Visit to a university protein facility, with two more labs waiting for the outcome.

They purify proteins on columns all day and want a bench-top chromatography system with a fraction collector. It has to blend two buffers, take a sample in, drive the column, watch the liquid that leaves it and sort it into tubes. Their own technician does the repairs and the lab pays for them. He wants to change pump seals and the detector lamp at the bench within half an hour, with hand tools.

What they need:
- 20 ml/min at up to 5 MPa. The liquids are water-based buffers, strong salt and caustic cleaner.
- UV absorbance, conductivity and pH readings. Their pH probes have BNC plugs, and all their tubing is 1/16 inch capillary.
- At least 200 tubes of 12 mm in one load, or 100 of 18 x 150 mm with a few of 30 mm. A full rack weighs up to 5.5 kg.
- No liquid lost between tubes at full flow. Whatever isn't collected goes to waste.
- People reach in to change racks, so nothing may move while they do.
- Bench space of 1.2 m by 0.6 m, under a shelf at 650 mm. The bench takes 75 kg.
- 230 V mains, 300 W at most, IP21, and the laboratory equipment safety standard IEC 61010-1. Salt water will be spilled on it.

We expect to sell about 500 systems a year. This is a premium instrument: a lost sample costs them more than a dearer part, but they'll compare the price of spares.

Our own works turns, mills, cuts and bends sheet, welds, paints and assembles. Regular suppliers cover castings of all kinds, forgings, extrusions, plastic and rubber mouldings, printed parts, springs, glass, gears, plating and circuit boards.

## Design

**What a run asks of the machine**

The hard cases are a column at 5 MPa and 20 ml/min, a tube change at that flow, and a 5.5 kg rack placed to within a few millimetres. Salt rules out steel in the liquid path. The liquids are water-based, so PPSU, glass and titanium will do.

**Move the rack, not the liquid**

A gantry could carry the outlet over a fixed rack. It moves little mass, but its rails and drives hang over open tubes, and the capillary and the drop sensor's lead flex at every tube. I keep the outlet still and bring the tubes to it, at the price of moving a full rack.

A swing arm carries a turntable 183 mm from its axis, and the outlet stands on the same radius. At the home stop the table's centre is 2 x 183 x sin 30.5° = 186 mm from the outlet; the farthest tube lies at 165 mm. The arm swings 62°.

The price is a limited turn: near either end of the swing the rack's corners would meet the post or the safety bar, so the controller restricts the table there. The 12 mm rack leaves out its middle 16 places and still holds 240. The other rack takes 120 tubes of 18 mm and eight of 30 mm.

**Both motors in the base**

A motor on the arm would add mass and a flexing lead. Both steppers sit under the deck instead. One turns the arm through 16 and 128 teeth. The other drives a 10 mm shaft inside the arm's hollow post through 16 and 64 teeth, and a 1:1 belt runs along the arm. No wire enters the arm. The table turns relative to the arm as it swings, which the controller corrects.

A full step is 0.225° at the arm, or 0.7 mm at 183 mm. At the table it is 0.45°, or 1.3 mm at the farthest tube.

With about 2 kg allowed for the turntable, the arm carries 7.5 kg. Reaching 60°/s in 0.5 s takes 7.5 x 0.183² x 2.1 = 0.5 N m, and pushing the waste arm aside about as much again. The drive is rated at 2 N m, with a peak of 3 N m. The full rack needs about 0.5 N m to reach 180°/s in 0.5 s, against 1 N m rated.

The tilting moment is 7.5 x 9.81 x 0.183 = 13.5 N m. Two 35 x 55 x 10 bearings with centres 40 mm apart take 340 N each, a small load for their size. A rack filled on one side only puts about 2.3 kg at 60 mm from the table's axis, or 70 N on each of its own two bearings, 19 mm apart.

**Catching every drop**

During a tube change, a 12 mm piston behind the outlet draws back 12.7 mm and stores 1.4 ml. That is 4.3 s of full flow. A full swing takes about 1.5 s with its ramps, and half a turn of the table the same. Even one after the other they take 3 s.

When no rack is under the outlet, a sprung arm holds a waste funnel there, and the rack's rim pushes it aside. A light beam in the outlet sees each drop. At its top setting the sensor clears an 18 x 150 tube by 5 mm.

**Twenty millilitres a minute without a gap**

One cylinder per buffer would stop to refill. Each buffer gets two opposed glass cylinders on one carriage, so one fills while the other delivers. A 12 mm bore has 113 mm², which asks 565 N at 5 MPa and 3 mm/s at 20 ml/min. A 16 mm bore would need 1,005 N, beyond the screw drive's rated 800 N.

The screw lies 46 mm from the pistons, which makes 565 x 0.046 = 26 N m. Four ball bushes, 46 mm apart in pairs, carry 280 N each of their 410 N. The pistons float in the carriage, so only guide rings and lip seals touch the glass.

The controller stops the pump by its pressure sensor. If that fails, the drive's peak of 890 N could make 7.9 MPa. Glass and check valves are tested or rated for 10 MPa, but each ball bush would then carry 440 N, above its rating. A relief valve therefore opens to waste at 5.5 MPa, where a bush carries 310 N. It is screwed into the mixing chamber, and no valve lies between that and the pressure sensor; a clogged capillary there could still cut it off, and one before the sensor would cut off both. The drivers' current must therefore be limited to the screw's rated 800 N, or 400 N a bush.

**Valve, mixer and detectors**

Three disc springs press the injection valve's rotor on its head with 710 N, or about 9 MPa on the land once the liquid's push at 5 MPa is taken off. At a friction of 0.2 and a mean radius near 3.7 mm this needs 0.5 N m; the gear motor gives 1 N m. Two magnets turn a stir bar in the closed mixing chamber. A mercury lamp lights the flow cell through a filter wheel, and two titanium tubes are the conductivity cell's poles.

**Keeping salt water from the mains**

A steel partition splits the pump's case. Supply and board lie on one side; cylinders and fittings lie on the other, over a slotted floor and behind a clear door. A fixed guard covers the carriages. On the collector, a raised collar round the swing axis and the arm's hub keep spills out of the bearings.

The safety bar stands raised in front of the rack. Lowering it to reach in opens a reed switch in the drivers' enable line within 7°.

The leads from the drop sensor and the accumulator end in 3-pin and 6-pin plugs that can't be swapped. Ribs 9.5 mm apart grip the 11 mm waste hose inside its arm. A loop in the outlet capillary gives slack for its highest setting.

**Making 500 a year**

Deck, lower housing, arm and rack holder are sand cast in A356: the shapes are hollow, and 500 a year is few for die-casting tools. Their seats are machined afterwards, so the castings need stock and draft. Case sides are extrusions with slots for floor and lid. Plates are laser cut. Bezels, rack shells and the delivery arm are moulded, with draft and nearly even walls. Shafts, spacers and liquid parts are turned. Motors, belts, bearings, glass, seals, supplies and optics are bought.

**Putting together and repairing**

The swing bearings go into the deck first, then the waste arm and the drive plate with its motors. The arm is built upside down with its shafts and belt, and lowered in. Pulleys, belts and electronics follow from below. The modules are built on their front plates and stacked.

For a piston seal, take off the door's four thumb screws, four tie screws with their plate, the head with its two capillaries, and the glass. The door is 336 mm wide and the gap between the frame's uprights 282 mm, so it must be slid out behind them. The lamp comes out with its cable gland.

**Check against the brief**

- Flow and pressure: met by the drive's sums, 20 ml/min and 5 MPa; the mixer's finger-tight fittings are to be tested at that pressure. The dip as the pistons reverse, every 17 s at full flow, is to be tested.
- Water-based buffers, salt and caustic: to be tested on the valve, where PPSU rubs on PPSU.
- UV and conductivity: both cells are provided; accuracy is to be tested. The lamp holds mercury, so old ones are special waste.
- pH: provided for; accuracy is to be tested. There is an amplifier with a BNC socket, and a bought flow-through holder after the conductivity cell puts the probe in the stream. It takes probes of 12 mm; the lab's own have still to be measured.
- 1/16 inch capillary: met, with M6 flat-bottom fittings.
- Tubes: met, 240 of 12 mm, or 120 of 18 x 150 mm with eight of 30 mm.
- Rack of 5.5 kg: met for torque and bearings. The arm's hub is hard to feed in casting, so the first one is to be sectioned.
- No liquid lost: storage is enough, 4.3 s; dripping is to be tested.
- Waste: met. The funnel's rim is fixed 268 mm above the bench and can't catch once the outlet is set lower than that, as tubes shorter than about 80 mm would ask. Short rods let the outlet down by only 6 mm, and a stop under the delivery arm by another 8 mm, so it stays at 272 mm or more. Whether drops then fall cleanly into short tubes is to be tested.
- Nothing moves while reaching in: missed. The drives stop only if the user lowers the bar, and a hand can reach the rack over it or from the near side. The stop also hangs on a single reed switch, and the rack passes the bar by only about 3 mm. A clear hood round the rack's whole sweep must replace the bar, with two independent switches that cut the drives' power when it opens. Its room, its weight and the time that arm and table take to stop have to be worked out.
- Bench space: met without the hood, about 1.07 m by 0.47 m without mains cords. That leaves 0.13 m each way for hood and cords. Set up this close, the pump's display and dial face the rack from a few centimetres away, where no hand fits safely and the hood would come between. The stack must move off or its controls go elsewhere, and the bench room be worked out again.
- Height: met, about 550 mm. Buffer bottles stand in a tray 430 mm up, so under the shelf they can be about 200 mm tall at most. The usual litre bottle is about 230 mm, so the lab must be asked whether lower ones will do.
- Mass: not shown yet. The estimate is about 68 kg with hood and buffer bottles, only 7 kg under the limit; the whole is to be weighed. The system is 58.2 kg. A full rack makes it about 63 kg, which leaves 12 kg. A hood 0.56 x 0.41 m and 0.25 m high weighs 2.5 kg in 3 mm acrylic, and two full litre bottles as much again. The stack's platform is aluminium and weighs 4.4 kg; in steel it would weigh 12.7 kg, and the whole 76 kg.
- Power: met. 7.15 A at 24 V is 172 W, or about 210 W from the mains with losses and boards.
- 230 V: met; the supplies take 100 to 240 V.
- IP21: to be tested. The notch for capillaries in the pump's door leaves 12 x 14 mm, which stops a 12.5 mm ball; 16 mm would let it through. Its five capillaries of 1.6 mm take 10.4 mm with their gaps.
- Salt spills: to be tested. The pump's motors and zinc-plated bulkheads stand on the wet side of the partition. The motors need a splash cover, and the bulkheads stainless steel or a tougher coating.
- IEC 61010-1: missed for moving parts until the hood is in; the rest is to be tested.
- Half-hour repairs: to be tested, the door above all. The collector's board is reached only from below.
- Price and spares: not costed.

You won't find the hood and its two switches in the model that follows, nor the capillaries from mixer to valve, to and from the column and the pH probe's holder, and from the relief valve to waste. They must be in before we release it.

design.py (build123d, millimetres) builds the pieces and their assembly, and ends with product, the parts list, where each made piece names the folder of its shop programs. Its other words: bodies: what moves as one, the first standing still; joins: how the copies of a body hold; joints: a tree, each at 0 in the pose drawn; stops: copies that meet at the end of a range; couples: gears, screws, belts and cables; followers: pushed along until they touch; springs: their two ends; cables: drawn only; order: each copy with the way it comes from, and how far; show: about six seconds of the product at work; limbs: a latch, tab or flap that bends as part of its piece; yearly: how many are made in a year; spec: the ratings, loads, sizes and flows of such a product; drives: what moves each axis; tools: tool points with their payload; unit: two parts of one bought reducer or screw. Part 1 of 7:

FILE: design.py
"""Protein purification system: a two-axis fraction collector beside a stack of pump, monitor, valve and mixer."""

import functools
import math
from collections import namedtuple

from build123d import *


Round = namedtuple("Round", "outside inside grooves threads", defaults=((), (), ()))  # steps of (diameter, from z, to z)
Bore = namedtuple("Bore", "at along d depth tap thread sink ream flat", defaults=(0, 0, 0, False, False))
UP, DOWN, PLUS_X, MINUS_X, PLUS_Y, MINUS_Y = (0, 0, 1), (0, 0, -1), (1, 0, 0), (-1, 0, 0), (0, 1, 0), (0, -1, 0)
PITCH = {2: 0.4, 2.5: 0.45, 3: 0.5, 4: 0.7, 5: 0.8, 6: 1, 8: 1.25, 12: 1.5}  # ISO metric coarse, and the M12 x 1.5 of cable glands
TAP_DRILL = {2: 1.6, 2.5: 2.05, 3: 2.5, 4: 3.3, 5: 4.2, 6: 5, 8: 6.8, 12: 10.5}
CLEAR = {2: 2.4, 2.5: 2.9, 3: 3.4, 4: 4.5, 5: 5.5, 6: 6.6, 8: 9}
THIN, MEDIUM, THICK = 1.52, 1.9, 3.04  # 16, 14 and 11 gauge sheet
PORT_DEEP, PORT_THREAD, PASSAGE_D, PASSAGE_DEEP = 7, 5.5, 1.5, 14.3


def polar(radius, angle, centre=(0, 0)):
    return centre[0] + radius * math.cos(math.radians(angle)), centre[1] + radius * math.sin(math.radians(angle))


def ring(radius, *angles, centre=(0, 0)):
    return [polar(radius, a, centre) for a in angles]


def corners(length, width, centre=(0, 0)):
    return [(centre[0] + i * length / 2, centre[1] + j * width / 2) for i in (-1, 1) for j in (-1, 1)]


def beside(centre, angle, places):
    """Places given along and across a line that leaves the centre at an angle."""
    return [polar(across, angle + 90, polar(along, angle, centre)) for along, across in places]


def tan(angle):
    return math.tan(math.radians(angle))


def drilled(places, z, along, d, depth, **more):
    """Upright holes that enter at height z."""
    return [Bore((x, y, z), along, d, depth, **more) for x, y in places]


def tap(at, along, size, thread, **more):
    """A tapped hole, drilled three pitches deeper than its thread."""
    return Bore(at, along, TAP_DRILL[size], thread + 3 * PITCH[size], size, thread, **more)


def tapped(places, z, along, size, thread, **more):
    return [tap((x, y, z), along, size, thread, **more) for x, y in places]


def port(at, along, **more):
    """The standard M6 flat-bottom port for 1/16 inch capillary, whose flange seals on the floor."""
    return Bore(at, along, TAP_DRILL[6], PORT_DEEP, 6, PORT_THREAD, flat=True, **more)


def passage(at, along, depth, **more):
    """A port, and behind it a hole too narrow for the capillary to enter."""
    return [port(at, along, **more), Bore(at, along, PASSAGE_D, depth)]


def radial(radius, angle, z):
    """The place and direction of a hole that runs in toward the z axis."""
    return (*polar(radius, angle), z), (*polar(-1, angle), 0)


# ---- Collector: axes. The origin lies on the bench under the swing axis, and the front points to -x.
REACH = 183  # swing axis to turntable axis, and to the outlet
HOME_ANGLE, OUTLET_ANGLE, RACK_ANGLE = 118, 58, 4.3
SWING_RANGE = (-61, 1)
TABLE, OUTLET = polar(REACH, HOME_ANGLE), polar(REACH, OUTLET_ANGLE)
POST = (254, 283)  # far enough out for the rack's corners to clear it by 9 at every tube
DELIVERY_REACH = math.dist(POST, OUTLET)
DELIVERY_ANGLE = math.degrees(math.atan2(OUTLET[1] - POST[1], OUTLET[0] - POST[0]))

# ---- Deck and lower housing
Plan = namedtuple("Plan", "front rear near far bulge blend corner bow")
DECK_PLAN = Plan(front=-238, rear=303, near=-25, far=312, bulge=63, blend=30, corner=24, bow=20)
HOUSING_PLAN = Plan(front=-215, rear=283, near=-15, far=296, bulge=54.5, blend=38, corner=28, bow=0)
DECK_WALL, DECK_DRAFT, DECK_EDGE, LIP_Z = 5, 2, 3, 72
CROWN_X, CROWN_Z, CROWN_R = 250, 102, 6400  # the deck rises toward the rear
COLLAR_Z, COLLAR_TOP, COLLAR_FOOT, COLLAR_FOOT_Z = 105, 103, 121, 94
BUMP, BUMP_Z, BUMP_CORNER, BUMP_DRAFT, BUMP_EDGE = (135, 280, 22, 162), 123, 68, 12, 9  # covers the swing motor
RIM, RIM_Z = (294.5, 301, 12, 130), 121  # keeps the waste hose on the deck
DRAIN_RIB = (140, 146, 120, 195)
BEADS, BEAD_R, BEAD_HIGH = [(-158, -50, 56), (55, 126, 62)], 4, 1.5  # from x, to x, y; they keep spills from the near edge
LAMP_RIBS, LAMP_RIB_D, LAMP_RIB_Z, LAMP_Z = [(-252, 89), (-249, 57)], 11, 88, 78
POST_BOSS_D, POST_BOSS_Z, POST_SEAT_D, POST_SEAT_Z, POST_FLOOR_Z = 53, 114, 28, 106, 95
POST_RING, POST_RING_D, POST_RING_Z, POST_LOCK = (POST[0], POST[1] - 5), 60, 106, (-25, 110)  # POST_LOCK: angle and height of the set screw in the boss
POST_SCREWS, POST_PIN, POST_PIN_D = ring(8, 90, 270), (9.5, 0), 4  # the pin sets the post's angle, and with it the outlet
LEG_PAD, LEG_PAD_Z, LEG_SCREWS, REED_HOLE = (-147, -88, 268, 298), 96, [(-132, 280), (-103, 280)], (-118, 260)
HOUSING_WALL, HOUSING_DRAFT, HOUSING_Z, HOUSING_TOP = 4, 2.5, 4.5, 74
PAD_FRONT, PAD_REAR, PAD_WIDE, PAD_PROUD, PAD_Z = -146, 212, 62, 2, 1.5  # corner pads
HOUSING_FEET = [(x, y) for x in (-185, 250) for y in (15, 266)]
HOUSING_FLANGE, SKIRT_GAP = 5, 2.8  # a flange on its rim closes the housing inside the deck's skirt
PANEL_WINDOW = (122, 238, 12, HOUSING_TOP - HOUSING_FLANGE)

# ---- Drive plate
PLATE_Z = 52  # its top
PLATE_UNDER = PLATE_Z - THICK
PLATE, PLATE_TONGUE, PLATE_BORE = (-200, 262, 4, 276), 84, 50
PILLARS = [(-185, 60), (-185, 222), (40, 262), (204, 262), (204, 14), (-80, 14)]
PILLAR_LENGTH, PILLAR_BOSS_D = 40, 14
HOUSING_SEAT_Z = PLATE_UNDER - PILLAR_LENGTH
TUBE_D, TUBE_SCREWS = 76, ring(33, 65, 185, 305)
PANEL_X, PANEL_TOP, PANEL_LOW, PANEL_FLANGE, PANEL_Y = 273, 76, 12, 22, (116, 244)
PANEL_SCREWS = [(259, 176), (259, 230)]
PANEL_INLET, PANEL_BUS = (150, 30), [(192, 30), (216, 30)]  # y and z
PANEL_SENSOR, PANEL_MOTOR = (192, 61), (216, 61)  # 3 pins for the drop sensor and 6 for the accumulator, so that neither plug fits the other socket
SUPPLY_AT, BOARD_AT = (-45, 212), (-108, 106)
# Supply and board stand on a carrier under a window in the plate, and come out once the lower housing is off.
CARRIER_WINDOW, CARRIER_LAP = [(-176, -40, 58, 170), (-113, 23, 150, 264)], 11
CARRIER_SCREWS, CARRIER_Z = [(-181.5, 140), (-120, 52.5), (-118.5, 245), (28.5, 175)], PLATE_UNDER - MEDIUM
BOARD, BOARD_HOLES, BOARD_LIFT = (130, 90), corners(120, 80), 10
DRIVE_PLUGS = {"power": (58, 29), "motor 1": (58, 15), "motor 2": (58, 0), "bus 1": (58, -14), "bus 2": (58, -27),
               "lead": (44, -39), "motor 3": (23, -39), "home": (6, -39), "index": (-8, -39), "pressure": (-28, -39),
               "dial": (-58, -25), "display": (-58, -3), "lamp 1": (-58, 17), "lamp 2": (-58, 27), "safety": (-17, 39),
               "drop": (-4, 39), "stirrer": (30, 39)}
MONITOR_PLUGS = {"conductivity": (-58, 24), "lamp": (38, -39), "ground": (-58, 8), "probe": (-58, -2), "optics": (-58, -14),
                 "recorder": (-58, -28), "bus 1": (-45, -39), "bus 2": (-32, -39),
                 "power": (-16, -38), "display": (58, -15), "dial": (58, 20)}
PLATE_GROMMETS = [(225, 165), (-12, 120)]

# ---- Belts
Belt = namedtuple("Belt", "pitch width teeth small large z land back tooth")
GT2, HTD3 = (0.254, 0.376, ((0.22, 0.7), (0.48, 0.47), (0.6, 0))), (0.381, 0.85, ((0.35, 1.1), (0.75, 0.7), (0.9, 0)))
SWING_BELT = Belt(2, 10, 293, 16, 128, 35.5, *GT2)
TABLE_BELT = Belt(3, 9, 188, 16, 64, 17, *HTD3)
ARM_BELT = Belt(3, 9, 152, 30, 30, 121.5, *HTD3)


def pitch_radius(belt, teeth):
    return teeth * belt.pitch / (2 * math.pi)


def belt_centres(belt):
    r1, r2 = pitch_radius(belt, belt.small), pitch_radius(belt, belt.large)
    free = belt.teeth * belt.pitch - math.pi * (r1 + r2)
    return (free + math.sqrt(free ** 2 - 8 * (r2 - r1) ** 2)) / 4


SWING_MOTOR_ANGLE, TABLE_MOTOR_ANGLE = 28.5, 60
SWING_MOTOR, TABLE_MOTOR = polar(belt_centres(SWING_BELT), SWING_MOTOR_ANGLE), polar(belt_centres(TABLE_BELT), TABLE_MOTOR_ANGLE)
NEMA23, NEMA23_HOLES, NEMA23_PILOT, NEMA23_SHAFT, NEMA23_LONG = 56.4, corners(47.14, 47.14), 38.1, 6.35, 56
MOTOR_FLANGE, PULLEY_WEB_Z, TENSION = 8, 37, 5  # TENSION: the slots' travel
MOTOR_PLATE, MOTOR_PLATE_HOLES, MOTOR_DROP = (76, 92), corners(56, 78), 15
MOTOR_PLATE_Z = PLATE_UNDER - MOTOR_DROP

# ---- Swing axis
J1_BEARING, J1_BEARING_Z = (35, 55, 10), (PLATE_Z, 92)  # 6907
INNER_BEARING, INNER_BEARING_Z = (10, 19, 5), (47, 108)  # 6800
J1_TOP = J1_BEARING_Z[1] + J1_BEARING[2]
POST_END_Z, FLANGE_D, FLANGE_Z = 47, 76, (107, 113)
PUSH_FIT = 0.02  # each shaft is tight only in its upper bearing, which is backed through an inner spacer while the shaft is pressed in


def journal(d, low, seat, top):
    """A push fit, a short lead-in, and the tight seat."""
    return [(d - PUSH_FIT, low, seat - 1), ((d - PUSH_FIT, d), seat - 1, seat), (d, seat, top)]


HOLLOW_POST = Round([(23, 42, POST_END_Z), *journal(35, POST_END_Z, J1_BEARING_Z[1], J1_TOP), (41, J1_TOP, FLANGE_Z[0]), (FLANGE_D - 0.1, *FLANGE_Z)],
                    [(18.99, 42, 52), (16, 52, 108), (18.99, 108, FLANGE_Z[1])])
HUB_SCREWS, PULLEY_SCREWS = ring(30, 57, 135, 225, 303), ring(14.5, 45, 135, 225, 315)
HOLLOW_POST_HOLES = drilled(HUB_SCREWS, FLANGE_Z[0], UP, CLEAR[5], 7, sink=11.2) + tapped(PULLEY_SCREWS, POST_END_Z, UP, 3, 8)
J1_GAP, PRELOAD_GAP = J1_BEARING_Z[1] - PLATE_Z - J1_BEARING[2], 0.05
J1_SPACER, J1_INNER_SPACER = Round([(54.9, 0, J1_GAP)], [(50, 0, J1_GAP)]), Round([(41, 0, J1_GAP - PRELOAD_GAP)], [(35.1, 0, J1_GAP - PRELOAD_GAP)])
CLAMP_RING = Round([(41, 0, 4.5)], [(35.1, 0, 4.5)])
FLAG_ANGLE, FLAG_REACH, FLAG_WIDE, STOP_RADIUS, STOP_D = 155, 68, 22, 62, 10
FLAG_Z = POST_END_Z - MEDIUM
STOP_GAP = math.degrees(math.asin((FLAG_WIDE + STOP_D) / 2 / STOP_RADIUS))
STOPS = ring(STOP_RADIUS, FLAG_ANGLE + SWING_RANGE[0] - STOP_GAP, FLAG_ANGLE + SWING_RANGE[1] + STOP_GAP)
HOME_RADIUS, INDEX_RADIUS, INDEX_ANGLE, INDEX_DROP, EYE_REACH = 56, 29, 15, 20, 18

# ---- Turntable drive
INNER_SHAFT = Round([*journal(10, 11, INNER_BEARING_Z[1], 113), (12.5, 113, 115.5), (10, 115.5, 134)])
INNER_FLATS = [(21, 31), (126, 134)]
SHAFT_GAP = INNER_BEARING_Z[1] - INNER_BEARING_Z[0] - INNER_BEARING[2]
INNER_SPACER, SHAFT_SPACER = (Round([(12.5, 0, long)], [(10.1, 0, long)]) for long in (17, SHAFT_GAP))
J2_BEARING, J2_BEARING_Z = (15, 28, 7), (132, 151)  # 6902
J2_TOP = J2_BEARING_Z[1] + J2_BEARING[2]
TABLE_SHAFT = Round([*journal(15, 108.5, J2_BEARING_Z[1], J2_TOP), (19, J2_TOP, 161), (44, 161, 166), (11.95, 166, 170)])
TABLE_FLATS, FLAT_DEPTH = [(108.5, 116)], 0.5
HOLDER_SCREWS, RETAINER_SCREWS, TABLE_FLAT_ANGLE = ring(16, 0, 120, 240), ring(19, 60, 180, 300), -60
TABLE_SHAFT_HOLES = tapped(HOLDER_SCREWS, 166, DOWN, 4, 6.6)
J2_GAP = J2_BEARING_Z[1] - J2_BEARING_Z[0] - J2_BEARING[2]
J2_SPACER, J2_INNER_SPACER = Round([(27.9, 0, J2_GAP)], [(24.5, 0, J2_GAP)]), Round([(19, 0, J2_GAP)], [(15.1, 0, J2_GAP)])
PULLEY_SPACER = Round([(19, 0, 4.5)], [(15.1, 0, 4.5)])
IDLER_BEARING, IDLER_Z = (8, 22, 7), 118  # 608
IDLER_LEVER, IDLER_LEVER_Z = 16, 127.5  # turned inward, the lever takes up 2 of slack
IDLER = (92, pitch_radius(ARM_BELT, ARM_BELT.small) + ARM_BELT.back + IDLER_BEARING[1] / 2)
IDLER_BUSH = Round([(8, 0.2, 7), (12, 7, IDLER_LEVER_Z - IDLER_Z)], [(CLEAR[3], 0.2, IDLER_LEVER_Z - IDLER_Z)])
LEVER_SCREW, IDLER_SEAT_Z = (IDLER[0] + IDLER_LEVER, IDLER[1]), IDLER_LEVER_Z + THICK

# ---- Swing arm and rack holder
ARM_Z, ARM_TOP, HUB_TOP, HUB_D, TIP_D, ARM_WALL, ARM_DRAFT = 107.5, 141, 158, 88, 100, 4.5, 1.5
TIP_BOSS_D, TIP_BOSS_TOP = 48, 160
COVER_SCREWS = [(80, -37), (130, 39), (REACH, -39), (REACH + 40, 12)]  # their heads stay clear of the deck's drain rib
HOLDER_D, HOLDER_Z, HOLDER_RIM_Z, HOLDER_WALL, HOLDER_HUB_D, HOLDER_HUB_Z = 276, 157, 145, 6, 68, (166, 171)
MAGNETS, KEY_PIN = ring(60, 30, 150, 270), (0, 112)
HOLDER_HOLES = (drilled(beside((0, 0), TABLE_FLAT_ANGLE, HOLDER_SCREWS), HOLDER_HUB_Z[1], DOWN, CLEAR[4], 6, sink=9) + drilled(MAGNETS, HOLDER_Z, DOWN, 12.1, 3, flat=True)
                + drilled([KEY_PIN], HOLDER_Z, DOWN, 6, 9))

# ---- Racks
RACK_HALF, RACK_BOW, RACK_CORNER, RACK_HIGH, RACK_WALL, RACK_SKIRT = 156, 900, 69, 83, 2.5, 68
BOWL_PARTING, BOWL_INSET, BOWL_DRAFT, BOWL_FLAT, BOWL_SLOPE = 72, 2.9, 5, 130, 25
SNAP_X, SNAP_WIDE, SNAP_BARB = 38, 16, 1.0
SUPPORT_Z, SUPPORT_THICK, SUPPORT_RING = 26, 3, 190
YELLOW_PITCH, YELLOW_HOLE, LARGE_HOLE, LARGE_PITCH, LARGE_X = 22.5, 18.5, 30.5, 44, 130
RED_PITCH, RED_HOLE, HOLE_LEAD = (15.9, 15.2), 12.5, 0.6
YELLOW_LEG_D, YELLOW_GUIDE_D, RED_LEG_D = 10.4, 12.4, 9.2  # each stands clear of the four holes round it
KEEPER_BOSS_Z = 5.5  # three steel screw heads lie on the holder's magnets


def grid(across, along, pitch_x, pitch_y):
    return [((i - (across - 1) / 2) * pitch_x, (j - (along - 1) / 2) * pitch_y) for j in range(along) for i in range(across)]


YELLOW_TUBES, LARGE_TUBES = grid(10, 12, YELLOW_PITCH, YELLOW_PITCH), grid(2, 4, 2 * LARGE_X, LARGE_PITCH)
RED_TUBES = [p for p in grid(16, 16, *RED_PITCH) if p not in grid(4, 4, *RED_PITCH)]  # 240; none in the middle, where a corner would meet the post
YELLOW_LEGS, RED_LEGS = corners(6 * YELLOW_PITCH, 6 * YELLOW_PITCH), corners(8 * RED_PITCH[0], 8 * RED_PITCH[1])
YELLOW_GUIDES = [p for p in grid(9, 11, YELLOW_PITCH, YELLOW_PITCH) if p not in YELLOW_LEGS]

# ---- Post, waste arm and funnel
POST_D, POST_WALL, POST_Z = 50.8, 3.175, (150.5, 467)
POST_BORE, WASTE_JOURNAL = POST_D - 2 * POST_WALL, 32
POST_FOOT = Round([(POST_SEAT_D - 0.05, POST_SEAT_Z + 0.5, POST_BOSS_Z), (WASTE_JOURNAL - 0.12, POST_BOSS_Z, POST_Z[0]), (POST_BORE - 0.2, POST_Z[0], 195)])
POST_CAP = Round([(POST_BORE - 0.2, 448, POST_Z[1]), (55, POST_Z[1], POST_Z[1] + 3)], [(22, 448, 463)])
RAIL_WIDE, RAIL_THICK, RAIL_LOW, RAIL_GROOVE, LIFT = 12.7, 6.35, 156, (2, 1), 8  # LIFT and the outlet's short rods keep it above the funnel's rim
DELIVERY_HUB_D, DELIVERY_HUB_Z = 76, (392, POST_Z[1])
RAIL_STOP, RAIL_STOP_HEAD = 5, 8.5  # an ISO 4762 head, which stands well out beyond the keyway, ends the delivery arm's way down
RAIL_SCREWS_Z, RAIL_STOP_Z = (166, 185, 458), DELIVERY_HUB_Z[0] - LIFT - RAIL_STOP_HEAD / 2
PIN_RADIUS, PIN_D, PIN_ANGLE = 18.5, 4, 110  # a pin under the foot's shoulder ends the waste arm's swing
POST_FOOT_HOLES = (tapped(POST_SCREWS, POST_SEAT_Z + 0.5, UP, 5, 15) + [tap((POST_BORE / 2 - 0.1, 0, z), MINUS_X, 4, 9) for z in RAIL_SCREWS_Z[:2]]
                   + drilled([polar(PIN_RADIUS, PIN_ANGLE)], POST_Z[0], UP, PIN_D, 7) + drilled([POST_PIN], POST_SEAT_Z + 0.5, UP, POST_PIN_D, 8))
POST_CAP_HOLES = [tap((POST_BORE / 2 - 0.1, 0, RAIL_SCREWS_Z[2]), MINUS_X, 4, 13.5)]
POST_HOLES = [Bore((POST_D / 2, 0, z), MINUS_X, CLEAR[4], 5) for z in RAIL_SCREWS_Z] + [tap((POST_D / 2, 0, RAIL_STOP_Z), MINUS_X, RAIL_STOP, 5)]
RAIL_FACE = POST_D / 2 + RAIL_THICK
RAIL_HOLES = [Bore((RAIL_FACE, 0, z), MINUS_X, CLEAR[4], 7, sink=9) for z in RAIL_SCREWS_Z] + [Bore((RAIL_FACE, 0, RAIL_STOP_Z), MINUS_X, CLEAR[RAIL_STOP], 7)]
WASTE_ELBOW, WASTE_WIDE, WASTE_HUB_D, WASTE_TIP_D = (-52, -27), 38, 55, 46  # from the post
WASTE_TIP = tuple(round(outlet - post, 1) for outlet, post in zip(OUTLET, POST))  # at rest, tower and funnel stand plumb under the outlet
WASTE_Z, WASTE_ARM_TOP, WASTE_TOP, WASTE_WALL, WASTE_RANGE = 126, 143, 150, 2.5, 75  # the arm passes under the rack holder
WASTE_HUB_Z, HOSE_NOTCH = POST_BOSS_Z, (-26, -30)
WASTE_LEG = Pos(*WASTE_TIP) * Rot(0, 0, math.degrees(math.atan2(WASTE_ELBOW[1] - WASTE_TIP[1], WASTE_ELBOW[0] - WASTE_TIP[0])))  # its x runs from tip to elbow
HOSE_D, HOSE_Z = 11, 133  # rubber hose, 8 x 11
HOSE_RIBS, HOSE_RIB, HOSE_GAP = (28, 118), 1.5, 9.5  # two ribs squeeze the hose and keep it up in the arm, which swings close over the motor's cover
TOWER_FOOT, TOWER_TOP, TOWER_HIGH, TOWER_WALL, TOWER_FLANGE = 35, 18, 108, 2, (42, 2.5)
FUNNEL_D = 30  # with the tower against a rack's rim, it stays clear of the outer tubes
FUNNEL = Round([(9, -16, -6), (TOWER_TOP - 2 * TOWER_WALL - 0.1, -6, 0), (20, 0, 9), ((20, FUNNEL_D), 9, 15.5), (FUNNEL_D, 15.5, 17)],
               [(6, -16, 4), ((6, FUNNEL_D - 2.4), 4, 17)])
COIL_R, COIL_WIRE, COIL_PITCH, COIL_TURNS, COIL_Z, COIL_START = 22, 1.8, 2.25, 4, 128, 300  # the return spring in the hub
COIL_BEND, COIL_LEGS, COIL_PRELOAD = 2.5, (17.5, 10), 60  # fitting and the rack both wind this right-hand coil tighter, so it turns the arm back to its stop
COIL_LAG = math.degrees(math.atan(COIL_BEND / COIL_R))

# ---- Delivery arm, along its own x from the post
DELIVERY_WIDE, DELIVERY_WALL, DELIVERY_DRAFT, DELIVERY_FACE, HUB_BLEND, NOSE_BLEND = 55, 3, 1.2, 157, 2.5, 5
DELIVERY_TOP = [(0, POST_Z[1] - 3), (DELIVERY_FACE, 444)]
NOSE_TOP, NOSE_LOW, NOSE_BORE, NOSE_RING = 382, 366, 34, Round([(56, 0, 3)], [(34.2, 0, 3)])
DELIVERY_UNDER = [(-70, DELIVERY_HUB_Z[0]), (40, DELIVERY_HUB_Z[0]), (133, 380), (183, NOSE_LOW), (270, NOSE_LOW)]
WINDOW = (123, 148, 400, 428)
BLIND, BLIND_SCREWS = (39.5, 152, -23.5, 23.5), [(45, -15), (45, 15)]  # closes the arm from below
RAIL_ANGLE, CLAMP_ANGLE, CLAMP_Z = -DELIVERY_ANGLE, 100 - DELIVERY_ANGLE, 410
KEYWAY_END, KEYWAY_WIDE, KEYWAY_DEEP = RAIL_FACE + 2, RAIL_WIDE + 0.06, 18  # its upper end is milled to fit the rail
SYRINGE_Z, SYRINGE_BORE, SYRINGE_STROKE = 414, 12, 12.7
BUSH_TOP, ROD_D, ROD_Z, RODS = 397, 6.35, (311, 403), [(7.5, -9), (7.5, 9)]
BRACKET_BEND, FINGER_HIGH, FINGER_OUT, FINGER_WIDE = 9, 19, 38, 6
SENSOR, SENSOR_HIGH, SENSOR_CHEEK, SENSOR_ANGLE = (-10, 36, -20, 8), 23, 3, 30  # a solid block, with the drop at its origin
# The finger passes beside the nose and the fitting enters the bush, so the sensor rises until it meets the bush. It then clears tubes of 18 x 150 by 5.
SLEEVE_RANGE, FITTING_ROOM = (BUSH_TOP - ROD_Z[1], round(NOSE_LOW - ROD_Z[0] + THIN - SENSOR_CHEEK, 1)), NOSE_LOW + 6
BUSH = Round([(NOSE_BORE - 0.1, NOSE_LOW, NOSE_TOP + 3), (42, NOSE_TOP + 3, BUSH_TOP)], [(10, NOSE_LOW, FITTING_ROOM), (3, FITTING_ROOM, BUSH_TOP)])
THUMB_Z, THUMB_ANGLE = 391, 135
BUSH_HOLES = drilled(RODS, BUSH_TOP, DOWN, 6.5, 32) + [tap((*polar(20, THUMB_ANGLE, RODS[1]), THUMB_Z), (*polar(-1, THUMB_ANGLE), 0), 4, 18.5)._replace(depth=20)]
ROD = Round([(ROD_D, 0, ROD_Z[1] - ROD_Z[0])])
ROD_HOLES = tapped([(0, 0)], 0, UP, 3, 9) + tapped([(0, 0)], ROD_Z[1] - ROD_Z[0], DOWN, 3, 9)
SENSOR_SCREWS = beside((0, 0), -SENSOR_ANGLE, RODS)
# The beam crosses the drop's axis below the hanging drop. Two apertures narrow it to 2, so that a falling drop of 3.8 covers all of it
DROP_CHAMBER, NOZZLE_Z, DROP_BEAM_Z, DROP_APERTURE, DROP_EYE, DROP_EYE_X = (8, 13.5), 11.5, 5.5, 2, (3, 3), 5.5
DUCT_Y, SENSOR_RECESS, SENSOR_WELL = -7, (5, 2.5), (13, -4.5)  # the lamp's wires lie in a recess, and run through a duct to a well, where they join the lead
SENSOR_HOLES = (drilled([(0, 0)], 0, UP, *DROP_CHAMBER, flat=True) + drilled(SENSOR_SCREWS, 0, UP, 6, 3.5, flat=True) + drilled(SENSOR_SCREWS, SENSOR_HIGH, DOWN, CLEAR[3], 21)
                + [port((0, 0, SENSOR_HIGH), DOWN)] + drilled([(0, 0)], SENSOR_HIGH, DOWN, 1.7, 10) + drilled([SENSOR_WELL], SENSOR_HIGH, DOWN, 9, 19.5, flat=True)
                + [Bore((x, 0, DROP_BEAM_Z), along, DROP_EYE[0] + 0.1, abs(x) - DROP_EYE_X) for x, along in zip(SENSOR, (PLUS_X, MINUS_X))]
                + [Bore((SENSOR[0], 0, DROP_BEAM_Z), PLUS_X, DROP_APERTURE, DROP_EYE_X - SENSOR[0]), Bore((SENSOR[0], DUCT_Y, DROP_BEAM_Z), PLUS_X, DROP_EYE[0] + 0.1, 22)])

# ---- Accumulator, along z from the delivery arm's front face
MANIFOLD = Round([(20, -11, 0), (36, 0, 11), ((36, 30), 11, 14)], grooves=[(17.6, -3, 0)], threads=[(20, 1.5, -11, -3, True)])
MANIFOLD_PORTS, PORT_TRACK = (90, 200), 4  # with the piston home, a ring groove in its face joins both ports
GROOVE_WIDE, GROOVE_DEEP = 1.2, 1
MANIFOLD_HOLES = [h for a in MANIFOLD_PORTS for h in (*passage(*radial(18, a, 7), PASSAGE_DEEP), Bore((*polar(PORT_TRACK, a), -11), UP, 2, 18.5))]
FLAT_SEAL, SEAL_GAP, SYRINGE_SEAL = 2, 1.6, (18.2, 13)  # the rubber on the glass tubes' ends, free and as squeezed
BARREL = (16, SYRINGE_BORE, 30)
BARREL_Z = -11 - SEAL_GAP - BARREL[2]
SYRINGE_HOLDER = Round([(40, -66, -62), (25, -62, -DELIVERY_WALL)], [(16.2, -66, -45), (14, -45, BARREL_Z), (16.2, BARREL_Z, -15), (18.5, -15, -12.5), (20, -12.5, -DELIVERY_WALL)],
                       threads=[(20, 1.5, -12.5, -DELIVERY_WALL, False)])
NEMA11_HOLES = corners(23, 23)
SYRINGE_HOLDER_HOLES = drilled(NEMA11_HOLES, -66, UP, CLEAR[2.5], 5) + [Bore((12.5, 0, -26), MINUS_X, 10, 26)]
SYRINGE_PISTON = Round([(SYRINGE_BORE - 0.1, -22, -11)], grooves=[(9.5, -16, -14)])
SYRINGE_PISTON_HOLES = tapped([(0, 0)], -22, UP, 3, 7)

# ---- Safety bar
BAR_Z, BAR_HIGH, BAR_WIDE, BAR_WALL, BAR_FAR, BAR_END, BAR_CORNER = 190, 28, 15, 2.5, 378, -4, 34
BAR_ARCS = [((885, 250), 1150), ((677, 236), 930)]  # centre and radius of its outer and inner face; the rack's corners pass inside it
BAR_PIVOT, BAR_TAIL, BAR_RANGE = -110, 14, 33
BAR_PIN_R, BAR_PIN_D, BAR_REED_R, BAR_FLANGE, BAR_HUB_END, FRICTION_THICK = 21, 5, 23, 7.5, -15.3, 1.5
BAR_MAGNET, REED_OFFSET = (3, 2), 2.5  # the reed stands at the edge of the field, and opens within the bar's first 7 degrees
BAR_RIBS, BAR_RIB_PITCH = range(-218, -140, 14), 14  # a zigzag stiffens the far leg against twisting
BAR_HUB = Round([(15.08, BAR_HUB_END, 0), (52, 0, BAR_FLANGE)], [(10.05, BAR_HUB_END, BAR_FLANGE)])  # its flange and the spring washer hold the bar captive
BAR_HUB_HOLES = drilled([(-BAR_PIN_R, 0)], BAR_FLANGE, DOWN, BAR_PIN_D, BAR_FLANGE + 1) + drilled([(0, -BAR_REED_R)], BAR_FLANGE, DOWN, BAR_MAGNET[0] + 0.1, BAR_MAGNET[1], flat=True)
BAR_HOLES = [Bore((x, BAR_FAR + 1, 0), MINUS_Y, d, BAR_WIDE + 2, ream=d > BAR_PIN_D) for x, d in ((BAR_PIVOT, 15), (BAR_PIVOT - BAR_PIN_R, BAR_PIN_D))]
LEG_X, LEG_THICK, LEG_RADIUS, LEG_LEAN, LEG_FOOT_Y, LEG_BEND_Y = (-143, -92), 6.35, 10, 45, 270, 333
LEG_Y = BAR_FAR + BAR_FLANGE + FRICTION_THICK  # its inner face

# ---- Stack, in its own frame: x toward its front from the bezels' seam, y from its near side
STACK = Pos(-289, -26, 0) * Rot(0, 0, 5.8)
PLATFORM, PLATFORM_THICK, PLATFORM_FOOT = (-356, 28, -1, 330), 12.7, 2
PLATFORM_Z = PLATFORM_FOOT + PLATFORM_THICK
MODULE_WIDE, CASE_LONG, SIDE_WALL, SIDE_FLANGE, SIDE_SLOT, SIDE_CHAMFER = 260, 352, 3, 16, 11, (6, 4)
FLOOR_Z, FOOT_HIGH, LID_SINK = 9, 14, 2.4
FLOOR_TOP = FLOOR_Z + THICK
PUMP_HIGH, MONITOR_HIGH, PUMP_GROOVES, MONITOR_GROOVES = 251, 148, (81, 182, 231), (127,)
PUMP_Z = PLATFORM_Z + FOOT_HIGH - FLOOR_Z
MONITOR_Z = PUMP_Z + PUMP_HIGH - LID_SINK + FOOT_HIGH - FLOOR_Z
STACK_TOP = MONITOR_Z + MONITOR_HIGH
PORT_Y, PORT_LOW, PORT_DROP = 9, 18.5, 13
MODULE_FEET = [(x, y) for x in (-334, -18) for y in (30, 230)]
BEZEL_WALL, BEZEL_DRAFT, BEZEL_DEEP, BEZEL_STEP = 2.5, 1, (21, 25, 24.5, 21), 2.5
PUMP_STEP, MONITOR_STEP, CARD_SLOT = 62, 28, (18, MODULE_WIDE - 18, 9, 19)
DISPLAY_X, DISPLAY_DROP, DISPLAY_WINDOW, DISPLAY_HOLES, DISPLAY_LIFT = 72, 36, (86, 21), corners(108, 29), 10
DISPLAY_FRAME, DISPLAY_STEP = 4, 0.8
DIAL_X, DIAL_DROP = 215, 52
# The dial is a ring on a hollow-shaft encoder. A fixed core passes through both, and carries the OK and Esc keys on a switch each
ENCODER_TOP, ENCODER_PEG, ROTOR_TOP, DIAL_FACE = 15.5, (0, -16), 14.5, 43
KEY_SWITCHES, KEY_SWITCH_Z, PLUNGER_D, KEY_TRAVEL, CORE_SCREWS = ring(11, 0, 180), (32, 38), 6, 0.5, ring(6.5, 0, 180)
# A key's socket grips its plunger. Its rim lands on the core's floor; two pegs guide it, and their flanged screws keep it in
KEY_RADIUS, KEY_GAP, KEY_WALL, KEY_PEGS, PEG_D, PEG_SEAT_Z = 21.7, 0.5, 1.5, corners(14, 30), 4.6, 33
KEY_Z, KEY_RIM_Z, PEG_END_Z = DIAL_FACE - KEY_WALL, KEY_SWITCH_Z[1] + KEY_TRAVEL, PEG_SEAT_Z - 0.1
DIAL = Round([(39, 9, 26), (55, 26, DIAL_FACE)], [(34, 9, ROTOR_TOP), (28, ROTOR_TOP, 29), (47, 29, DIAL_FACE)])
CORE_FOOT, CORE_NECK, CORE_TOP = 1.8, 30, DIAL_FACE - 0.5
DIAL_CORE = Round([(19.9, CORE_FOOT, ENCODER_TOP), (24, ENCODER_TOP, CORE_NECK), (46.4, CORE_NECK, CORE_TOP)],
                  [(5, CORE_FOOT, KEY_SWITCH_Z[0]), (14, *KEY_SWITCH_Z), (44, KEY_SWITCH_Z[1], CORE_TOP)])
DIAL_CORE_HOLES = (tapped(CORE_SCREWS, CORE_FOOT, UP, 3, 9) + drilled(KEY_SWITCHES, KEY_SWITCH_Z[1], DOWN, 10.1, KEY_SWITCH_Z[1] - KEY_SWITCH_Z[0], flat=True)
                   + drilled(KEY_PEGS, KEY_SWITCH_Z[1], DOWN, PEG_D + 0.1, 6) + drilled(KEY_PEGS, CORE_NECK, UP, 6.6, PEG_SEAT_Z - CORE_NECK, flat=True))
VENTS = [(28 + 18.5 * k, drop) for k in range(12) for drop in (10, 18)]
MONITOR_SOCKETS = {"Conductivity socket": [(36, 97)], "Lamp socket": [(52, 34)], "Earth socket": [(74, 115)], "Probe socket": [(92, 115)],
                   "Monitor bus socket": [(158, 98), (211, 98), (232, 98)], "Recorder socket": [(189, 97)], "Monitor inlet": [(191, 37)], "Monitor switch": [(229, 35)]}
PUMP_SOCKETS = {"Pump inlet": [(195, 120)], "Pump bus socket": [(211, 190), (232, 190)], "Pump lead socket": [(150, 190), (178, 190)]}
SOCKET_SCREWS = {"Conductivity socket": ring(12.5, 0, 180), "Lamp socket": ring(16.65, 0, 180), "Recorder socket": [(0, 11)], "Monitor inlet": ring(20, 0, 180)}
D_SUBS, D_SUB_SLOPE, PROBE_FLAT = ("Conductivity socket", "Lamp socket"), 10, 4.2
SOCKET_CUT = {"Conductivity socket": (18.5, 11), "Lamp socket": (26.5, 11), "Earth socket": (8,), "Probe socket": (10,), "Monitor bus socket": (16, 15), "Recorder socket": (13,),
              "Monitor inlet": (28, 20), "Monitor switch": (19, 22), "Pump inlet": (47.5, 27.5), "Pump bus socket": (16, 15), "Pump lead socket": (12,), "Sensor socket": (8.2,)}
MONITOR_SUPPLY_AT, MONITOR_BOARD_AT, INVERTER_AT, INVERTER_HOLES = (-230, 85), (-130, 185), (-265, 208), ring(35, 0, 180)
TRAY, TRAY_HIGH, TRAY_RIM, TRAY_FLOOR, TRAY_DRAFT, TRAY_WALL = (-348, 13, 8, 252), 31, 17, 4.3, 7, 2.5
TRAY_RIBS, TRAY_RIB_R, TRAY_RIB_HIGH, TRAY_RIB_LONG = [-36 - 57 * k for k in range(5)] + [-308], 8, 4, 168
TRAY_HOLES = drilled([(x, y) for x in (-38, -297) for y in (18.5, 241.5)], TRAY_HIGH, DOWN, 4.5, 3.5)
FRAME_Y, FRAME_X, FRAME_TOP = 303, (-14, -334), 436
UPRIGHT, UPRIGHT_WALL, UPRIGHT_HOOK, UPRIGHT_PORTS, CAP_THICK = (38, 34), 2.5, (13, 24), [(0, -11), (0, 11)], 12
RAIL_SECTION, RAIL_HEIGHTS = (22, 32), (426, 300)  # both lie above the pump's door
SLOT_MOUTH, SLOT_LIP, SLOT_WIDE, SLOT_DEEP = 6, 1.5, 8.4, 5
RAIL_LONG = FRAME_X[0] - FRAME_X[1] - UPRIGHT[0]

# ---- Pump, in its module's frame
# A partition parts the case. Inlet, supply and board lie on its near side. Cylinders and fittings lie on its far side, over a drained floor and behind a clear door.
BULKHEAD_THICK, BULKHEAD_WIDE, BULKHEAD_LONG, GUIDE_GAP, GUIDE_D = 12.7, 101.6, 216, 140, 12
PUMP_MIDDLE, PUMP_EDGE, PUMP_LEVEL = -CASE_LONG / 2, 243, FLOOR_TOP + BULKHEAD_LONG / 2  # PUMP_EDGE: the bulkheads' edge toward the door
CHANNELS, CYLINDER_IN, LEAD_IN, GUIDE_IN, GUIDE_SPREAD = (-55, 55), 26, 72, 43, 35  # heights from the middle, and depths from that edge
PUMP_BORE, PUMP_STROKE, PUMP_LEAD, GLASS_D, GLASS_LONG = 12, 50, 2, 22, 70  # 5 MPa asks 565 N, and 20 ml/min 3 mm/s
PUMP_FACE = GUIDE_GAP / 2 + BULKHEAD_THICK
BULKHEAD_X = [PUMP_MIDDLE + side * (PUMP_FACE - BULKHEAD_THICK / 2) for side in (-1, 1)]
BULKHEAD_FEET, PARTITION_SCREWS = (20, 85), (-90, 90)
GUIDE_ROD = Round([(GUIDE_D, 0, GUIDE_GAP)])
GUIDE_ROD_HOLES = tapped([(0, 0)], 0, UP, 5, 14) + tapped([(0, 0)], GUIDE_GAP, DOWN, 5, 14)
# Four ball bushes carry the 26 N m between screw and piston, with 280 N on each of their 410.
CARRIAGE, CARRIAGE_IN, BALL_BUSH = (76.2, 101.6, 86), 12, (21, 30)
NUT_SCREWS = ring(11, 0, 180)
# A notch at each end of the carriage takes the cylinder's cup. The web between them is 20 +-0.02, and the pistons' tails are held to +-0.01.
CARRIAGE_WEB, PISTON_PLAY, NOTCH_WIDE, NOTCH_CORNER = 20, 0.08, 30, 8.5
# The head's spigot seals in the glass's bore. A steel plate on four ties backs the head, and an O-ring cushions the glass's dry end.
# That end lies in a cup which reaches through the bulkhead, so heads, valves and tie screws stand in the doorway and between the frame's uprights.
TIES, TIE_LONG, HEAD_PLATE, HEAD_D, HEAD_THICK, SPIGOT_LONG, HEAD_BOSS = corners(32, 24), 45, (44, 35), 28, 14, 7, 12
GLASS_END, CUP_DEEP, CUP_SEAT_D, CUP_FLOOR = PUMP_FACE + TIE_LONG - HEAD_THICK, GLASS_LONG + SEAL_GAP + HEAD_THICK - TIE_LONG, 26, 2
CYLINDER_CUP = Round([(CUP_SEAT_D - 0.1, -CUP_DEEP - CUP_FLOOR, 0), (30, 0, CUP_FLOOR)], [(15, -CUP_DEEP - CUP_FLOOR, -CUP_DEEP), (GLASS_D + 0.1, -CUP_DEEP, CUP_FLOOR)])
GLASS_LEAD, GLASS_MOUTH = 1.5, PUMP_BORE + 1.1  # 20 degrees, for the seals' lips
# A cone leads each lip seal over its step: 0.4 on the piston, and 0.2 on the head, where nothing drags it.
# The land behind it runs into the groove, so that its edge is sharp, and lies 0.1 or less off the glass.
SEAL_ROOT, SEAL_WIDE, SEAL_CONE, SEAL_LIP, SEAL_LIP_D, HEAD_LIP_D, GUIDE_RING_WIDE = 9, 2.65, 1, 1.5, 9.8, 9.4, 3
SEAL_BACK = SEAL_LIP + SEAL_WIDE  # from the tip
SEAL_LAND, RING_BACK = SEAL_BACK - 0.5, SEAL_BACK + 1.5 + GUIDE_RING_WIDE
PUMP_HEAD = Round([((SEAL_ROOT - 0.2, HEAD_LIP_D), -SPIGOT_LONG, SEAL_CONE - SPIGOT_LONG), (HEAD_LIP_D, SEAL_CONE - SPIGOT_LONG, SEAL_LAND - SPIGOT_LONG),
                   (PUMP_BORE - 0.1, SEAL_LAND - SPIGOT_LONG, 0), (HEAD_D, 0, HEAD_THICK), (HEAD_BOSS - 0.1, HEAD_THICK, HEAD_THICK + 2.5)],
                  grooves=[(SEAL_ROOT, SEAL_LIP - SPIGOT_LONG, SEAL_BACK - SPIGOT_LONG)])
PUMP_HEAD_PORTS = (180, 0)  # inlet below and outlet above: each ball falls on its seat, and air rises out
PUMP_HEAD_HOLES = [Bore((0, 0, -SPIGOT_LONG), UP, PASSAGE_D, PASSAGE_DEEP)] + [h for a in PUMP_HEAD_PORTS for h in passage(*radial(HEAD_D / 2, a, HEAD_THICK / 2), PASSAGE_DEEP)]
# Two opposed pistons are screwed tail to tail. They float in the carriage's web, and only their guide rings and seals touch the glass.
PISTON_TAIL, PISTON_LONG, PISTON_TAIL_D = (CARRIAGE_WEB + PISTON_PLAY) / 2, GLASS_END - SPIGOT_LONG - PUMP_STROKE / 2, 8

PUMP_PISTON = Round([(PISTON_TAIL_D, 0, PISTON_TAIL), (PUMP_BORE - 1, PISTON_TAIL, PISTON_LONG - 12), ((PUMP_BORE - 1, PUMP_BORE - 0.2), PISTON_LONG - 12, PISTON_LONG - 11),
                     (PUMP_BORE - 0.2, PISTON_LONG - 11, PISTON_LONG - SEAL_LAND), (SEAL_LIP_D, PISTON_LONG - SEAL_LAND, PISTON_LONG - SEAL_CONE),
                     ((SEAL_LIP_D, SEAL_ROOT - 0.2), PISTON_LONG - SEAL_CONE, PISTON_LONG)],
                    grooves=[(SEAL_ROOT, PISTON_LONG - RING_BACK, PISTON_LONG - RING_BACK + GUIDE_RING_WIDE), (SEAL_ROOT, PISTON_LONG - SEAL_BACK, PISTON_LONG - SEAL_LIP)])
PUMP_PISTON_HOLES = tapped([(0, 0)], 0, UP, 5, 12)
JUNCTION_IN, JUNCTION_PORTS, GAUGE_PORTS = 20, ring(12, *range(270, 630, 72)), ring(12, 0, 180)
PARTITION_Y, PARTITION_GAP = PUMP_EDGE - BULKHEAD_WIDE, 0.4  # its wet face, and its gap to lid and ends
PARTITION_GROMMETS, PUMP_EYE_X = [(-300, 226), (-30, 226)], PUMP_MIDDLE + CARRIAGE[0] / 2 + PUMP_STROKE / 2 - 2
DRAINS = [(x, y) for x in (-295, PUMP_MIDDLE, -57) for y in (PARTITION_Y + 5, PUMP_EDGE - CYLINDER_IN)]
DOORWAY, DOOR, DOOR_THICK, DOOR_NOTCH = (14, CASE_LONG - 14, 37, 208), (10, CASE_LONG - 6, 22, 224), 3, (318, 12, 194)  # back from the front, and up
DOOR_SCREWS, CLINCH_HOLE = [(CASE_LONG / 2 + x, z) for x in (-95, 95) for z in (29.5, 216)], 5.4
# A fixed guard spans the bulkheads in front and on top, so that no finger reaches the carriages when the door is off.
GUARD_SCREWS, GUARD_GAP, GUARD_ROOF = corners(160, 2 * PUMP_FACE - BULKHEAD_THICK), 4, BULKHEAD_WIDE - THIN - 1
SHELF_Z, SHELF, SHELF_PILLARS = 30, (-317, -13, 20, 130), [(x, y) for x in (-310, -20) for y in (48, 118)]
PUMP_SUPPLY_AT, PUMP_BOARD_AT = (-235, 75), (-95, 75)

# ---- Valve and mixer, which lie in the tray
VALVE_LONG, MIXER_LONG, BOX_WIDE, BOX_HIGH, BOX_WALL, BOX_CORNER, BOX_SEAM, BOX_CROWN, BOX_EAVE = 134, 108, 64, 59, 2.5, 4, 0.8, 82, 77
BOX_SCREWS, BOX_BOSS_Z, MIXER_SCREWS, MIXER_BOSS_Z, LATCH_Z, VALVE_AT = ring(52, 0, 180), 55, [(-41, 19), (41, 19)], 68, 25, (-11, 0)
VALVE_HOUSING_HOLES, MIXER_HOUSING_HOLES = [Bore((VALVE_LONG / 2, 0, LATCH_Z), MINUS_X, 3.2, 5)], [Bore((-MIXER_LONG / 2, 0, LATCH_Z), PLUS_X, 3.2, 5)]
TRAY_TOP = STACK_TOP + TRAY_FLOOR + TRAY_RIB_HIGH
VALVE = STACK * Pos(-240, 92, TRAY_TOP) * Rot(0, 0, 3)
MIXER = STACK * Pos(-227, 163, TRAY_TOP) * Rot(0, 0, -2)
VALVE_PAD_Z, VALVE_MOTOR_SCREWS, VALVE_HEAD_SCREWS = BOX_CROWN - 3.5, ring(14.5, 90, 270), ring(14.5, 30, 150, 210, 330)
# Three disc springs in series, at 70 % of their travel, press the rotor's land on the head with 710 N, or 9 MPa net
DISC_THICK, DISC_FREE, DISC_COUNT, SPRING_Z, THRUST_Z, DRIVER_Z, ROTOR_Z, COLLAR_HIGH = 0.8, 1.35, 3, 2, 4.9, 9.9, 13.9, 19
VALVE_COLLAR, WEEP_ANGLE, WEEP = Round([(37, 0, COLLAR_HIGH)], [(12.2, 0, SPRING_Z), (20.4, SPRING_Z, COLLAR_HIGH)]), 120, (2, 1.5)  # a leak runs out by a notch
VALVE_COLLAR_HOLES = (drilled(VALVE_MOTOR_SCREWS, COLLAR_HIGH, DOWN, 6, 8, flat=True) + drilled(VALVE_MOTOR_SCREWS, COLLAR_HIGH, DOWN, CLEAR[3], 20)
                      + tapped(VALVE_HEAD_SCREWS, COLLAR_HIGH, DOWN, 3, 9))
# A steel driver takes the shaft's tongue, and turns the rotor by two pins
VALVE_DRIVER, TONGUE_SLOT, DRIVER_PINS, DRIVER_PIN_D = Round([(20.2, 0, ROTOR_Z - DRIVER_Z)]), (4, 9), ring(7.5, 90, 270), 3
VALVE_DRIVER_HOLES, VALVE_ROTOR_HOLES = drilled(DRIVER_PINS, ROTOR_Z - DRIVER_Z, DOWN, DRIVER_PIN_D, 5), drilled(DRIVER_PINS, 0, UP, DRIVER_PIN_D + 0.1, 5)
VALVE_ROTOR, VALVE_TRACK = Round([(20.2, 0, 4.1), (11, 4.1, COLLAR_HIGH - ROTOR_Z)]), 3.3
# The pump feeds the middle port. Round it lie column (0), loop (60), sample (120), waste (180, 240) and loop (300); the rotor loads at 0, injects at 60 and washes at 180.
VALVE_GROOVES = [(a, a + 60) for a in (60, 240)]
VALVE_HEAD, VALVE_PORTS = Round([(37, 0, 16)]), range(0, 360, 60)
VALVE_HEAD_HOLES = (drilled(VALVE_HEAD_SCREWS, 16, DOWN, 6, 3.5, flat=True) + drilled(VALVE_HEAD_SCREWS, 16, DOWN, CLEAR[3], 17) + [port((0, 0, 16), DOWN)]
                    + [h for a in VALVE_PORTS for h in (*passage(*radial(18.5, a, 7), 14.9, sink=7.6), Bore((*polar(VALVE_TRACK, a), 0), UP, 1, 7.3))]
                    + drilled([(0, 0)], 0, UP, 1, 9.6))
COVER_LEAN, TUBE_GROOVE, END_FIELDS, END_FIELD_TOP, END_FIELD_DEEP = 12, (10, 5), [(-26, -3), (1, 12), (16, 26)], 53, 0.8
# The latch is a hairpin whose barbs snap behind the lips of a frame rail's slot; pressing its ribs frees it.
LATCH_LEGS, LATCH_WIDE, LATCH_BARB, LATCH_ROOT, LATCH_TIP = (2, 4.2, SLOT_MOUTH - 0.2), 22, 0.8, 1, -LATCH_Z - 3.8
CHAMBER_D, SADDLE_SEAT, CHAMBER_AT = 26, 24, (-24, -8, BOX_CROWN - 2)
# The cap's nose seats on the chamber's shoulder, and so shuts the O-ring's recess without a gap; its spigot is the recess's inner wall
CAP_THREAD, CAP_END, GLAND_FLOOR, GLAND_D = 20, -3.15, -2, 14
STIR_BAR, STIR_BAR_AT = (4, 6), (0, -2.6, 2)  # it spins end over end between the cap and the chamber's floor
CHAMBER = Round([(CHAMBER_D, -17, 20), ((CHAMBER_D, 15), 20, 28)],
                [(CAP_THREAD, -17, -5.5), (CAP_THREAD - 1.5, -5.5, CAP_END), (GLAND_D, CAP_END, GLAND_FLOOR), (11, GLAND_FLOOR, 6), (4, 6, 14)],
                [(SADDLE_SEAT, -5.1, 5.1), *[(CHAMBER_D - 1, z, z + 2) for z in (-15, -11)]], [(CAP_THREAD, 1.5, -17, -5.5, False)])
CHAMBER_HOLES = passage((0, 0, 28), DOWN, PASSAGE_DEEP)
RELIEF_AT = (130, 16)  # angle and height of the relief valve
CHAMBER_SIDE_HOLES = passage(*radial(CHAMBER_D / 2, *RELIEF_AT), 13)
CHAMBER_CAP = Round([(CHAMBER_D, -28, -17.3), (CAP_THREAD, -17.3, -8), (CAP_THREAD - 2, -8, CAP_END), (10.2, CAP_END, GLAND_FLOOR)], [(3, -14, GLAND_FLOOR)],
                    [(CAP_THREAD - 2.4, -17.3, -14.3)], [(CAP_THREAD, 1.5, -14.3, -8, True)])
CHAMBER_CAP_HOLES, SADDLE_TOP = passage((0, 0, -28), UP, PASSAGE_DEEP), SADDLE_SEAT / 2 + 6.5
SADDLE_HOLES = drilled([(0, 0)], SADDLE_TOP, DOWN, 2.4, 7)
SADDLE_SCREWS, STIRRER_SCREWS, STIRRER_Z = ring(18, 90, 270, centre=CHAMBER_AT[:2]), ring(21, 0, 180, centre=CHAMBER_AT[:2]), 49
MAGNET_ROTOR = Round([(22, 0, 8)], [(2, 0, 8)])
MAGNET_ROTOR_HOLES = drilled(ring(6, 0, 180), 8, DOWN, 6.1, 3, flat=True)

# ---- Optical unit and conductivity cell, on the frame's far side
BENCH, BENCH_AT, BEAM_Z = (124, 44.45, 31.75), -120, 18
LAMP_X, WHEEL_X, LENS_X, SPLITTER_X, CELL_X, EYE_X, CELL_FLAT = -48, -30, -14, 6, 30, 46, 6.1
BENCH_SCREWS, BENCH_LID_SCREWS, LID_LEADS = (-39, 19), corners(112, 32), [(EYE_X + 9.5, 0), (SPLITTER_X, 16.5)]
# The lamp's sheathed cable is clamped in a gland, which is screwed through the lid into the bench. The bench is earthed through the lamp's plug.
LAMP_FLOOR, LAMP_LONG, CABLE_GLAND, LAMP_CABLE_D, BENCH_EARTH = BENCH[2] - 26, 21, (12, 6.5), 5, (-BENCH[0] / 2, 13, 8)
# The wheel's stubs lie under the lid, and its rim stands out under a hood. A sprung ball below holds each filter on the beam.
WHEEL_D, WHEEL_Z, DIMPLE_D, DETENT_GAP, DETENT_STROKE = 34, BENCH[2] - 2.05, 2.5, 0.1, 0.7
DETENT_BALL_Z = DETENT_GAP + 0.05 + DIMPLE_D / 2 / tan(59) - DIMPLE_D / 2 / math.sin(math.radians(59))  # its centre, seated in a dimple
HOOD_SCREWS, HOOD_WALL = [(WHEEL_X - 12, 14), (WHEEL_X + 12, -14)], 2
APERTURE = Bore((-BENCH[0] / 2, 0, BEAM_Z), PLUS_X, TAP_DRILL[6], 45, 6, 8)  # the lamp's only way out, narrower than a filter; a screw plugs its end
BENCH_HOLES = ([Bore((x, BENCH[1] / 2, 6), MINUS_Y, CLEAR[4], BENCH[1] + 0.5) for x in BENCH_SCREWS] + tapped(BENCH_LID_SCREWS + HOOD_SCREWS, BENCH[2], DOWN, 3, 8)
               + drilled([(CELL_X, 0)], BENCH[2], DOWN, 14, BENCH[2] + 1) + drilled([(LAMP_X, 0)], BENCH[2], DOWN, 9, BENCH[2] - LAMP_FLOOR, flat=True)
               + [Bore((LAMP_X, 0, BENCH[2]), DOWN, TAP_DRILL[12], 10, 12, 7.5), APERTURE, Bore((WHEEL_X, 0, 0), UP, TAP_DRILL[4], 16, 4, 15), tap(BENCH_EARTH, PLUS_X, 4, 8)])
FILTER_WHEEL, FILTER_ANGLES = Round([(4, -6, -2), (WHEEL_D, -2, 2), (4, 2, 6)]), (270, 30, 150)
FILTERS = ring(WHEEL_Z - BEAM_Z, *FILTER_ANGLES)
FILTER_WHEEL_HOLES = drilled(FILTERS, 2, DOWN, 6.1, 5) + [Bore(*radial(WHEEL_D / 2, a, 0), DIMPLE_D, 0.05) for a in FILTER_ANGLES]
# Two titanium tubes are the poles, with 53 mm2 wetted each. The liner between them sets the cell's constant, 127 /cm, and the fittings squeeze the three together.
CELL_END, CELL_TUBE_D, LINER, ELECTRODE = 24, 3.18, (1, 10), (1.4, 12)  # bore and length
CELL_CONTACTS, THERMISTOR_Z, CELL_SLOT, CELL_SLOT_FLOOR, RESIN_TOP = (8, -8), -12, 5, 8, 11.7  # they are wired in a slot, which is then filled with resin
CELL_BODY = Round([((12, 26), -CELL_END, -17), (26, -17, 17), ((26, 12), 17, CELL_END)], grooves=[(24, z, z + 2) for z in (-11, -4, 2, 11)])
CELL_HOLES = [h for end in (((0, 0, CELL_END), DOWN), ((0, 0, -CELL_END), UP)) for h in (port(*end)._replace(depth=PORT_DEEP + 0.3), Bore(*end, 3.3, CELL_END + 0.2))]
CELL_SIDE_HOLES = [Bore((0, CELL_SLOT_FLOOR, z), MINUS_Y, 2, CELL_SLOT_FLOOR - 0.5) for z in (*CELL_CONTACTS, THERMISTOR_Z)]
CELL_AT, PROBE_AT, CLIP_REACH = -250, -298, 22
RAIL_TAPS = [BENCH_AT + x for x in BENCH_SCREWS] + [CELL_AT, PROBE_AT]


# ---- Features, each added to or cut from the part that is being built
def block(x0, x1, y0, y1, z0, z1, mode=Mode.ADD):
    with Locations((x0, y0, z0)):
        Box(x1 - x0, y1 - y0, z1 - z0, align=Align.MIN, mode=mode)


def boss(d, z0, z1, places=((0, 0),), draft=0, mode=Mode.ADD):
    """Round bosses or holes, d across at z0, which narrow toward z1 by their draft."""
    high = abs(z1 - z0)
    with Locations(*[Plane((x, y, z0), z_dir=UP if z1 > z0 else DOWN) for x, y in places]):
        if draft:
            Cone(d / 2, d / 2 - high * tan(draft), high, align=(Align.CENTER, Align.CENTER, Align.MIN), mode=mode)
        else:
            Cylinder(d / 2, high, align=(Align.CENTER, Align.CENTER, Align.MIN), mode=mode)


def pocket(d, z0, z1, places=((0, 0),), draft=0):
    boss(d, z0, z1, places, draft, Mode.SUBTRACT)


def drill(holes):
    """Drilled holes with their points, threads and countersinks."""
    kinds = {}
    for hole in holes:
        kinds.setdefault(hole[2:], []).append(Plane(hole.at, z_dir=hole.along))
    for (d, depth, size, thread, sink, _, flat), planes in kinds.items():
        r, mouth = d / 2, (size or d) / 2
        points = [(0, 0), (sink / 2, 0), (mouth, sink / 2 - mouth)] if sink else [(0, 0), (mouth, 0)]
        points += [(mouth, thread), (r, thread)] if size else []
        with BuildPart(mode=Mode.PRIVATE) as tool:
            revolve(outline([*points, (r, depth), (0, depth + (0 if flat else r / tan(59)))], Plane.XZ), Axis.Z)
        with Locations(*planes):
            add(tool.part, mode=Mode.SUBTRACT)


def outline(points, plane=Plane.XY):
    with BuildSketch(plane) as shape:
        with BuildLine():
            Polyline(*points, close=True)
        make_face()
    return shape.sketch


def rounded(x0, x1, y0, y1, radius, z=0, inset=0):
    with BuildSketch(Plane.XY.offset(z)) as shape:
        with Locations(((x0 + x1) / 2, (y0 + y1) / 2)):
            RectangleRounded(x1 - x0 - 2 * inset, y1 - y0 - 2 * inset, max(radius - inset, 0.5))
    return shape.sketch
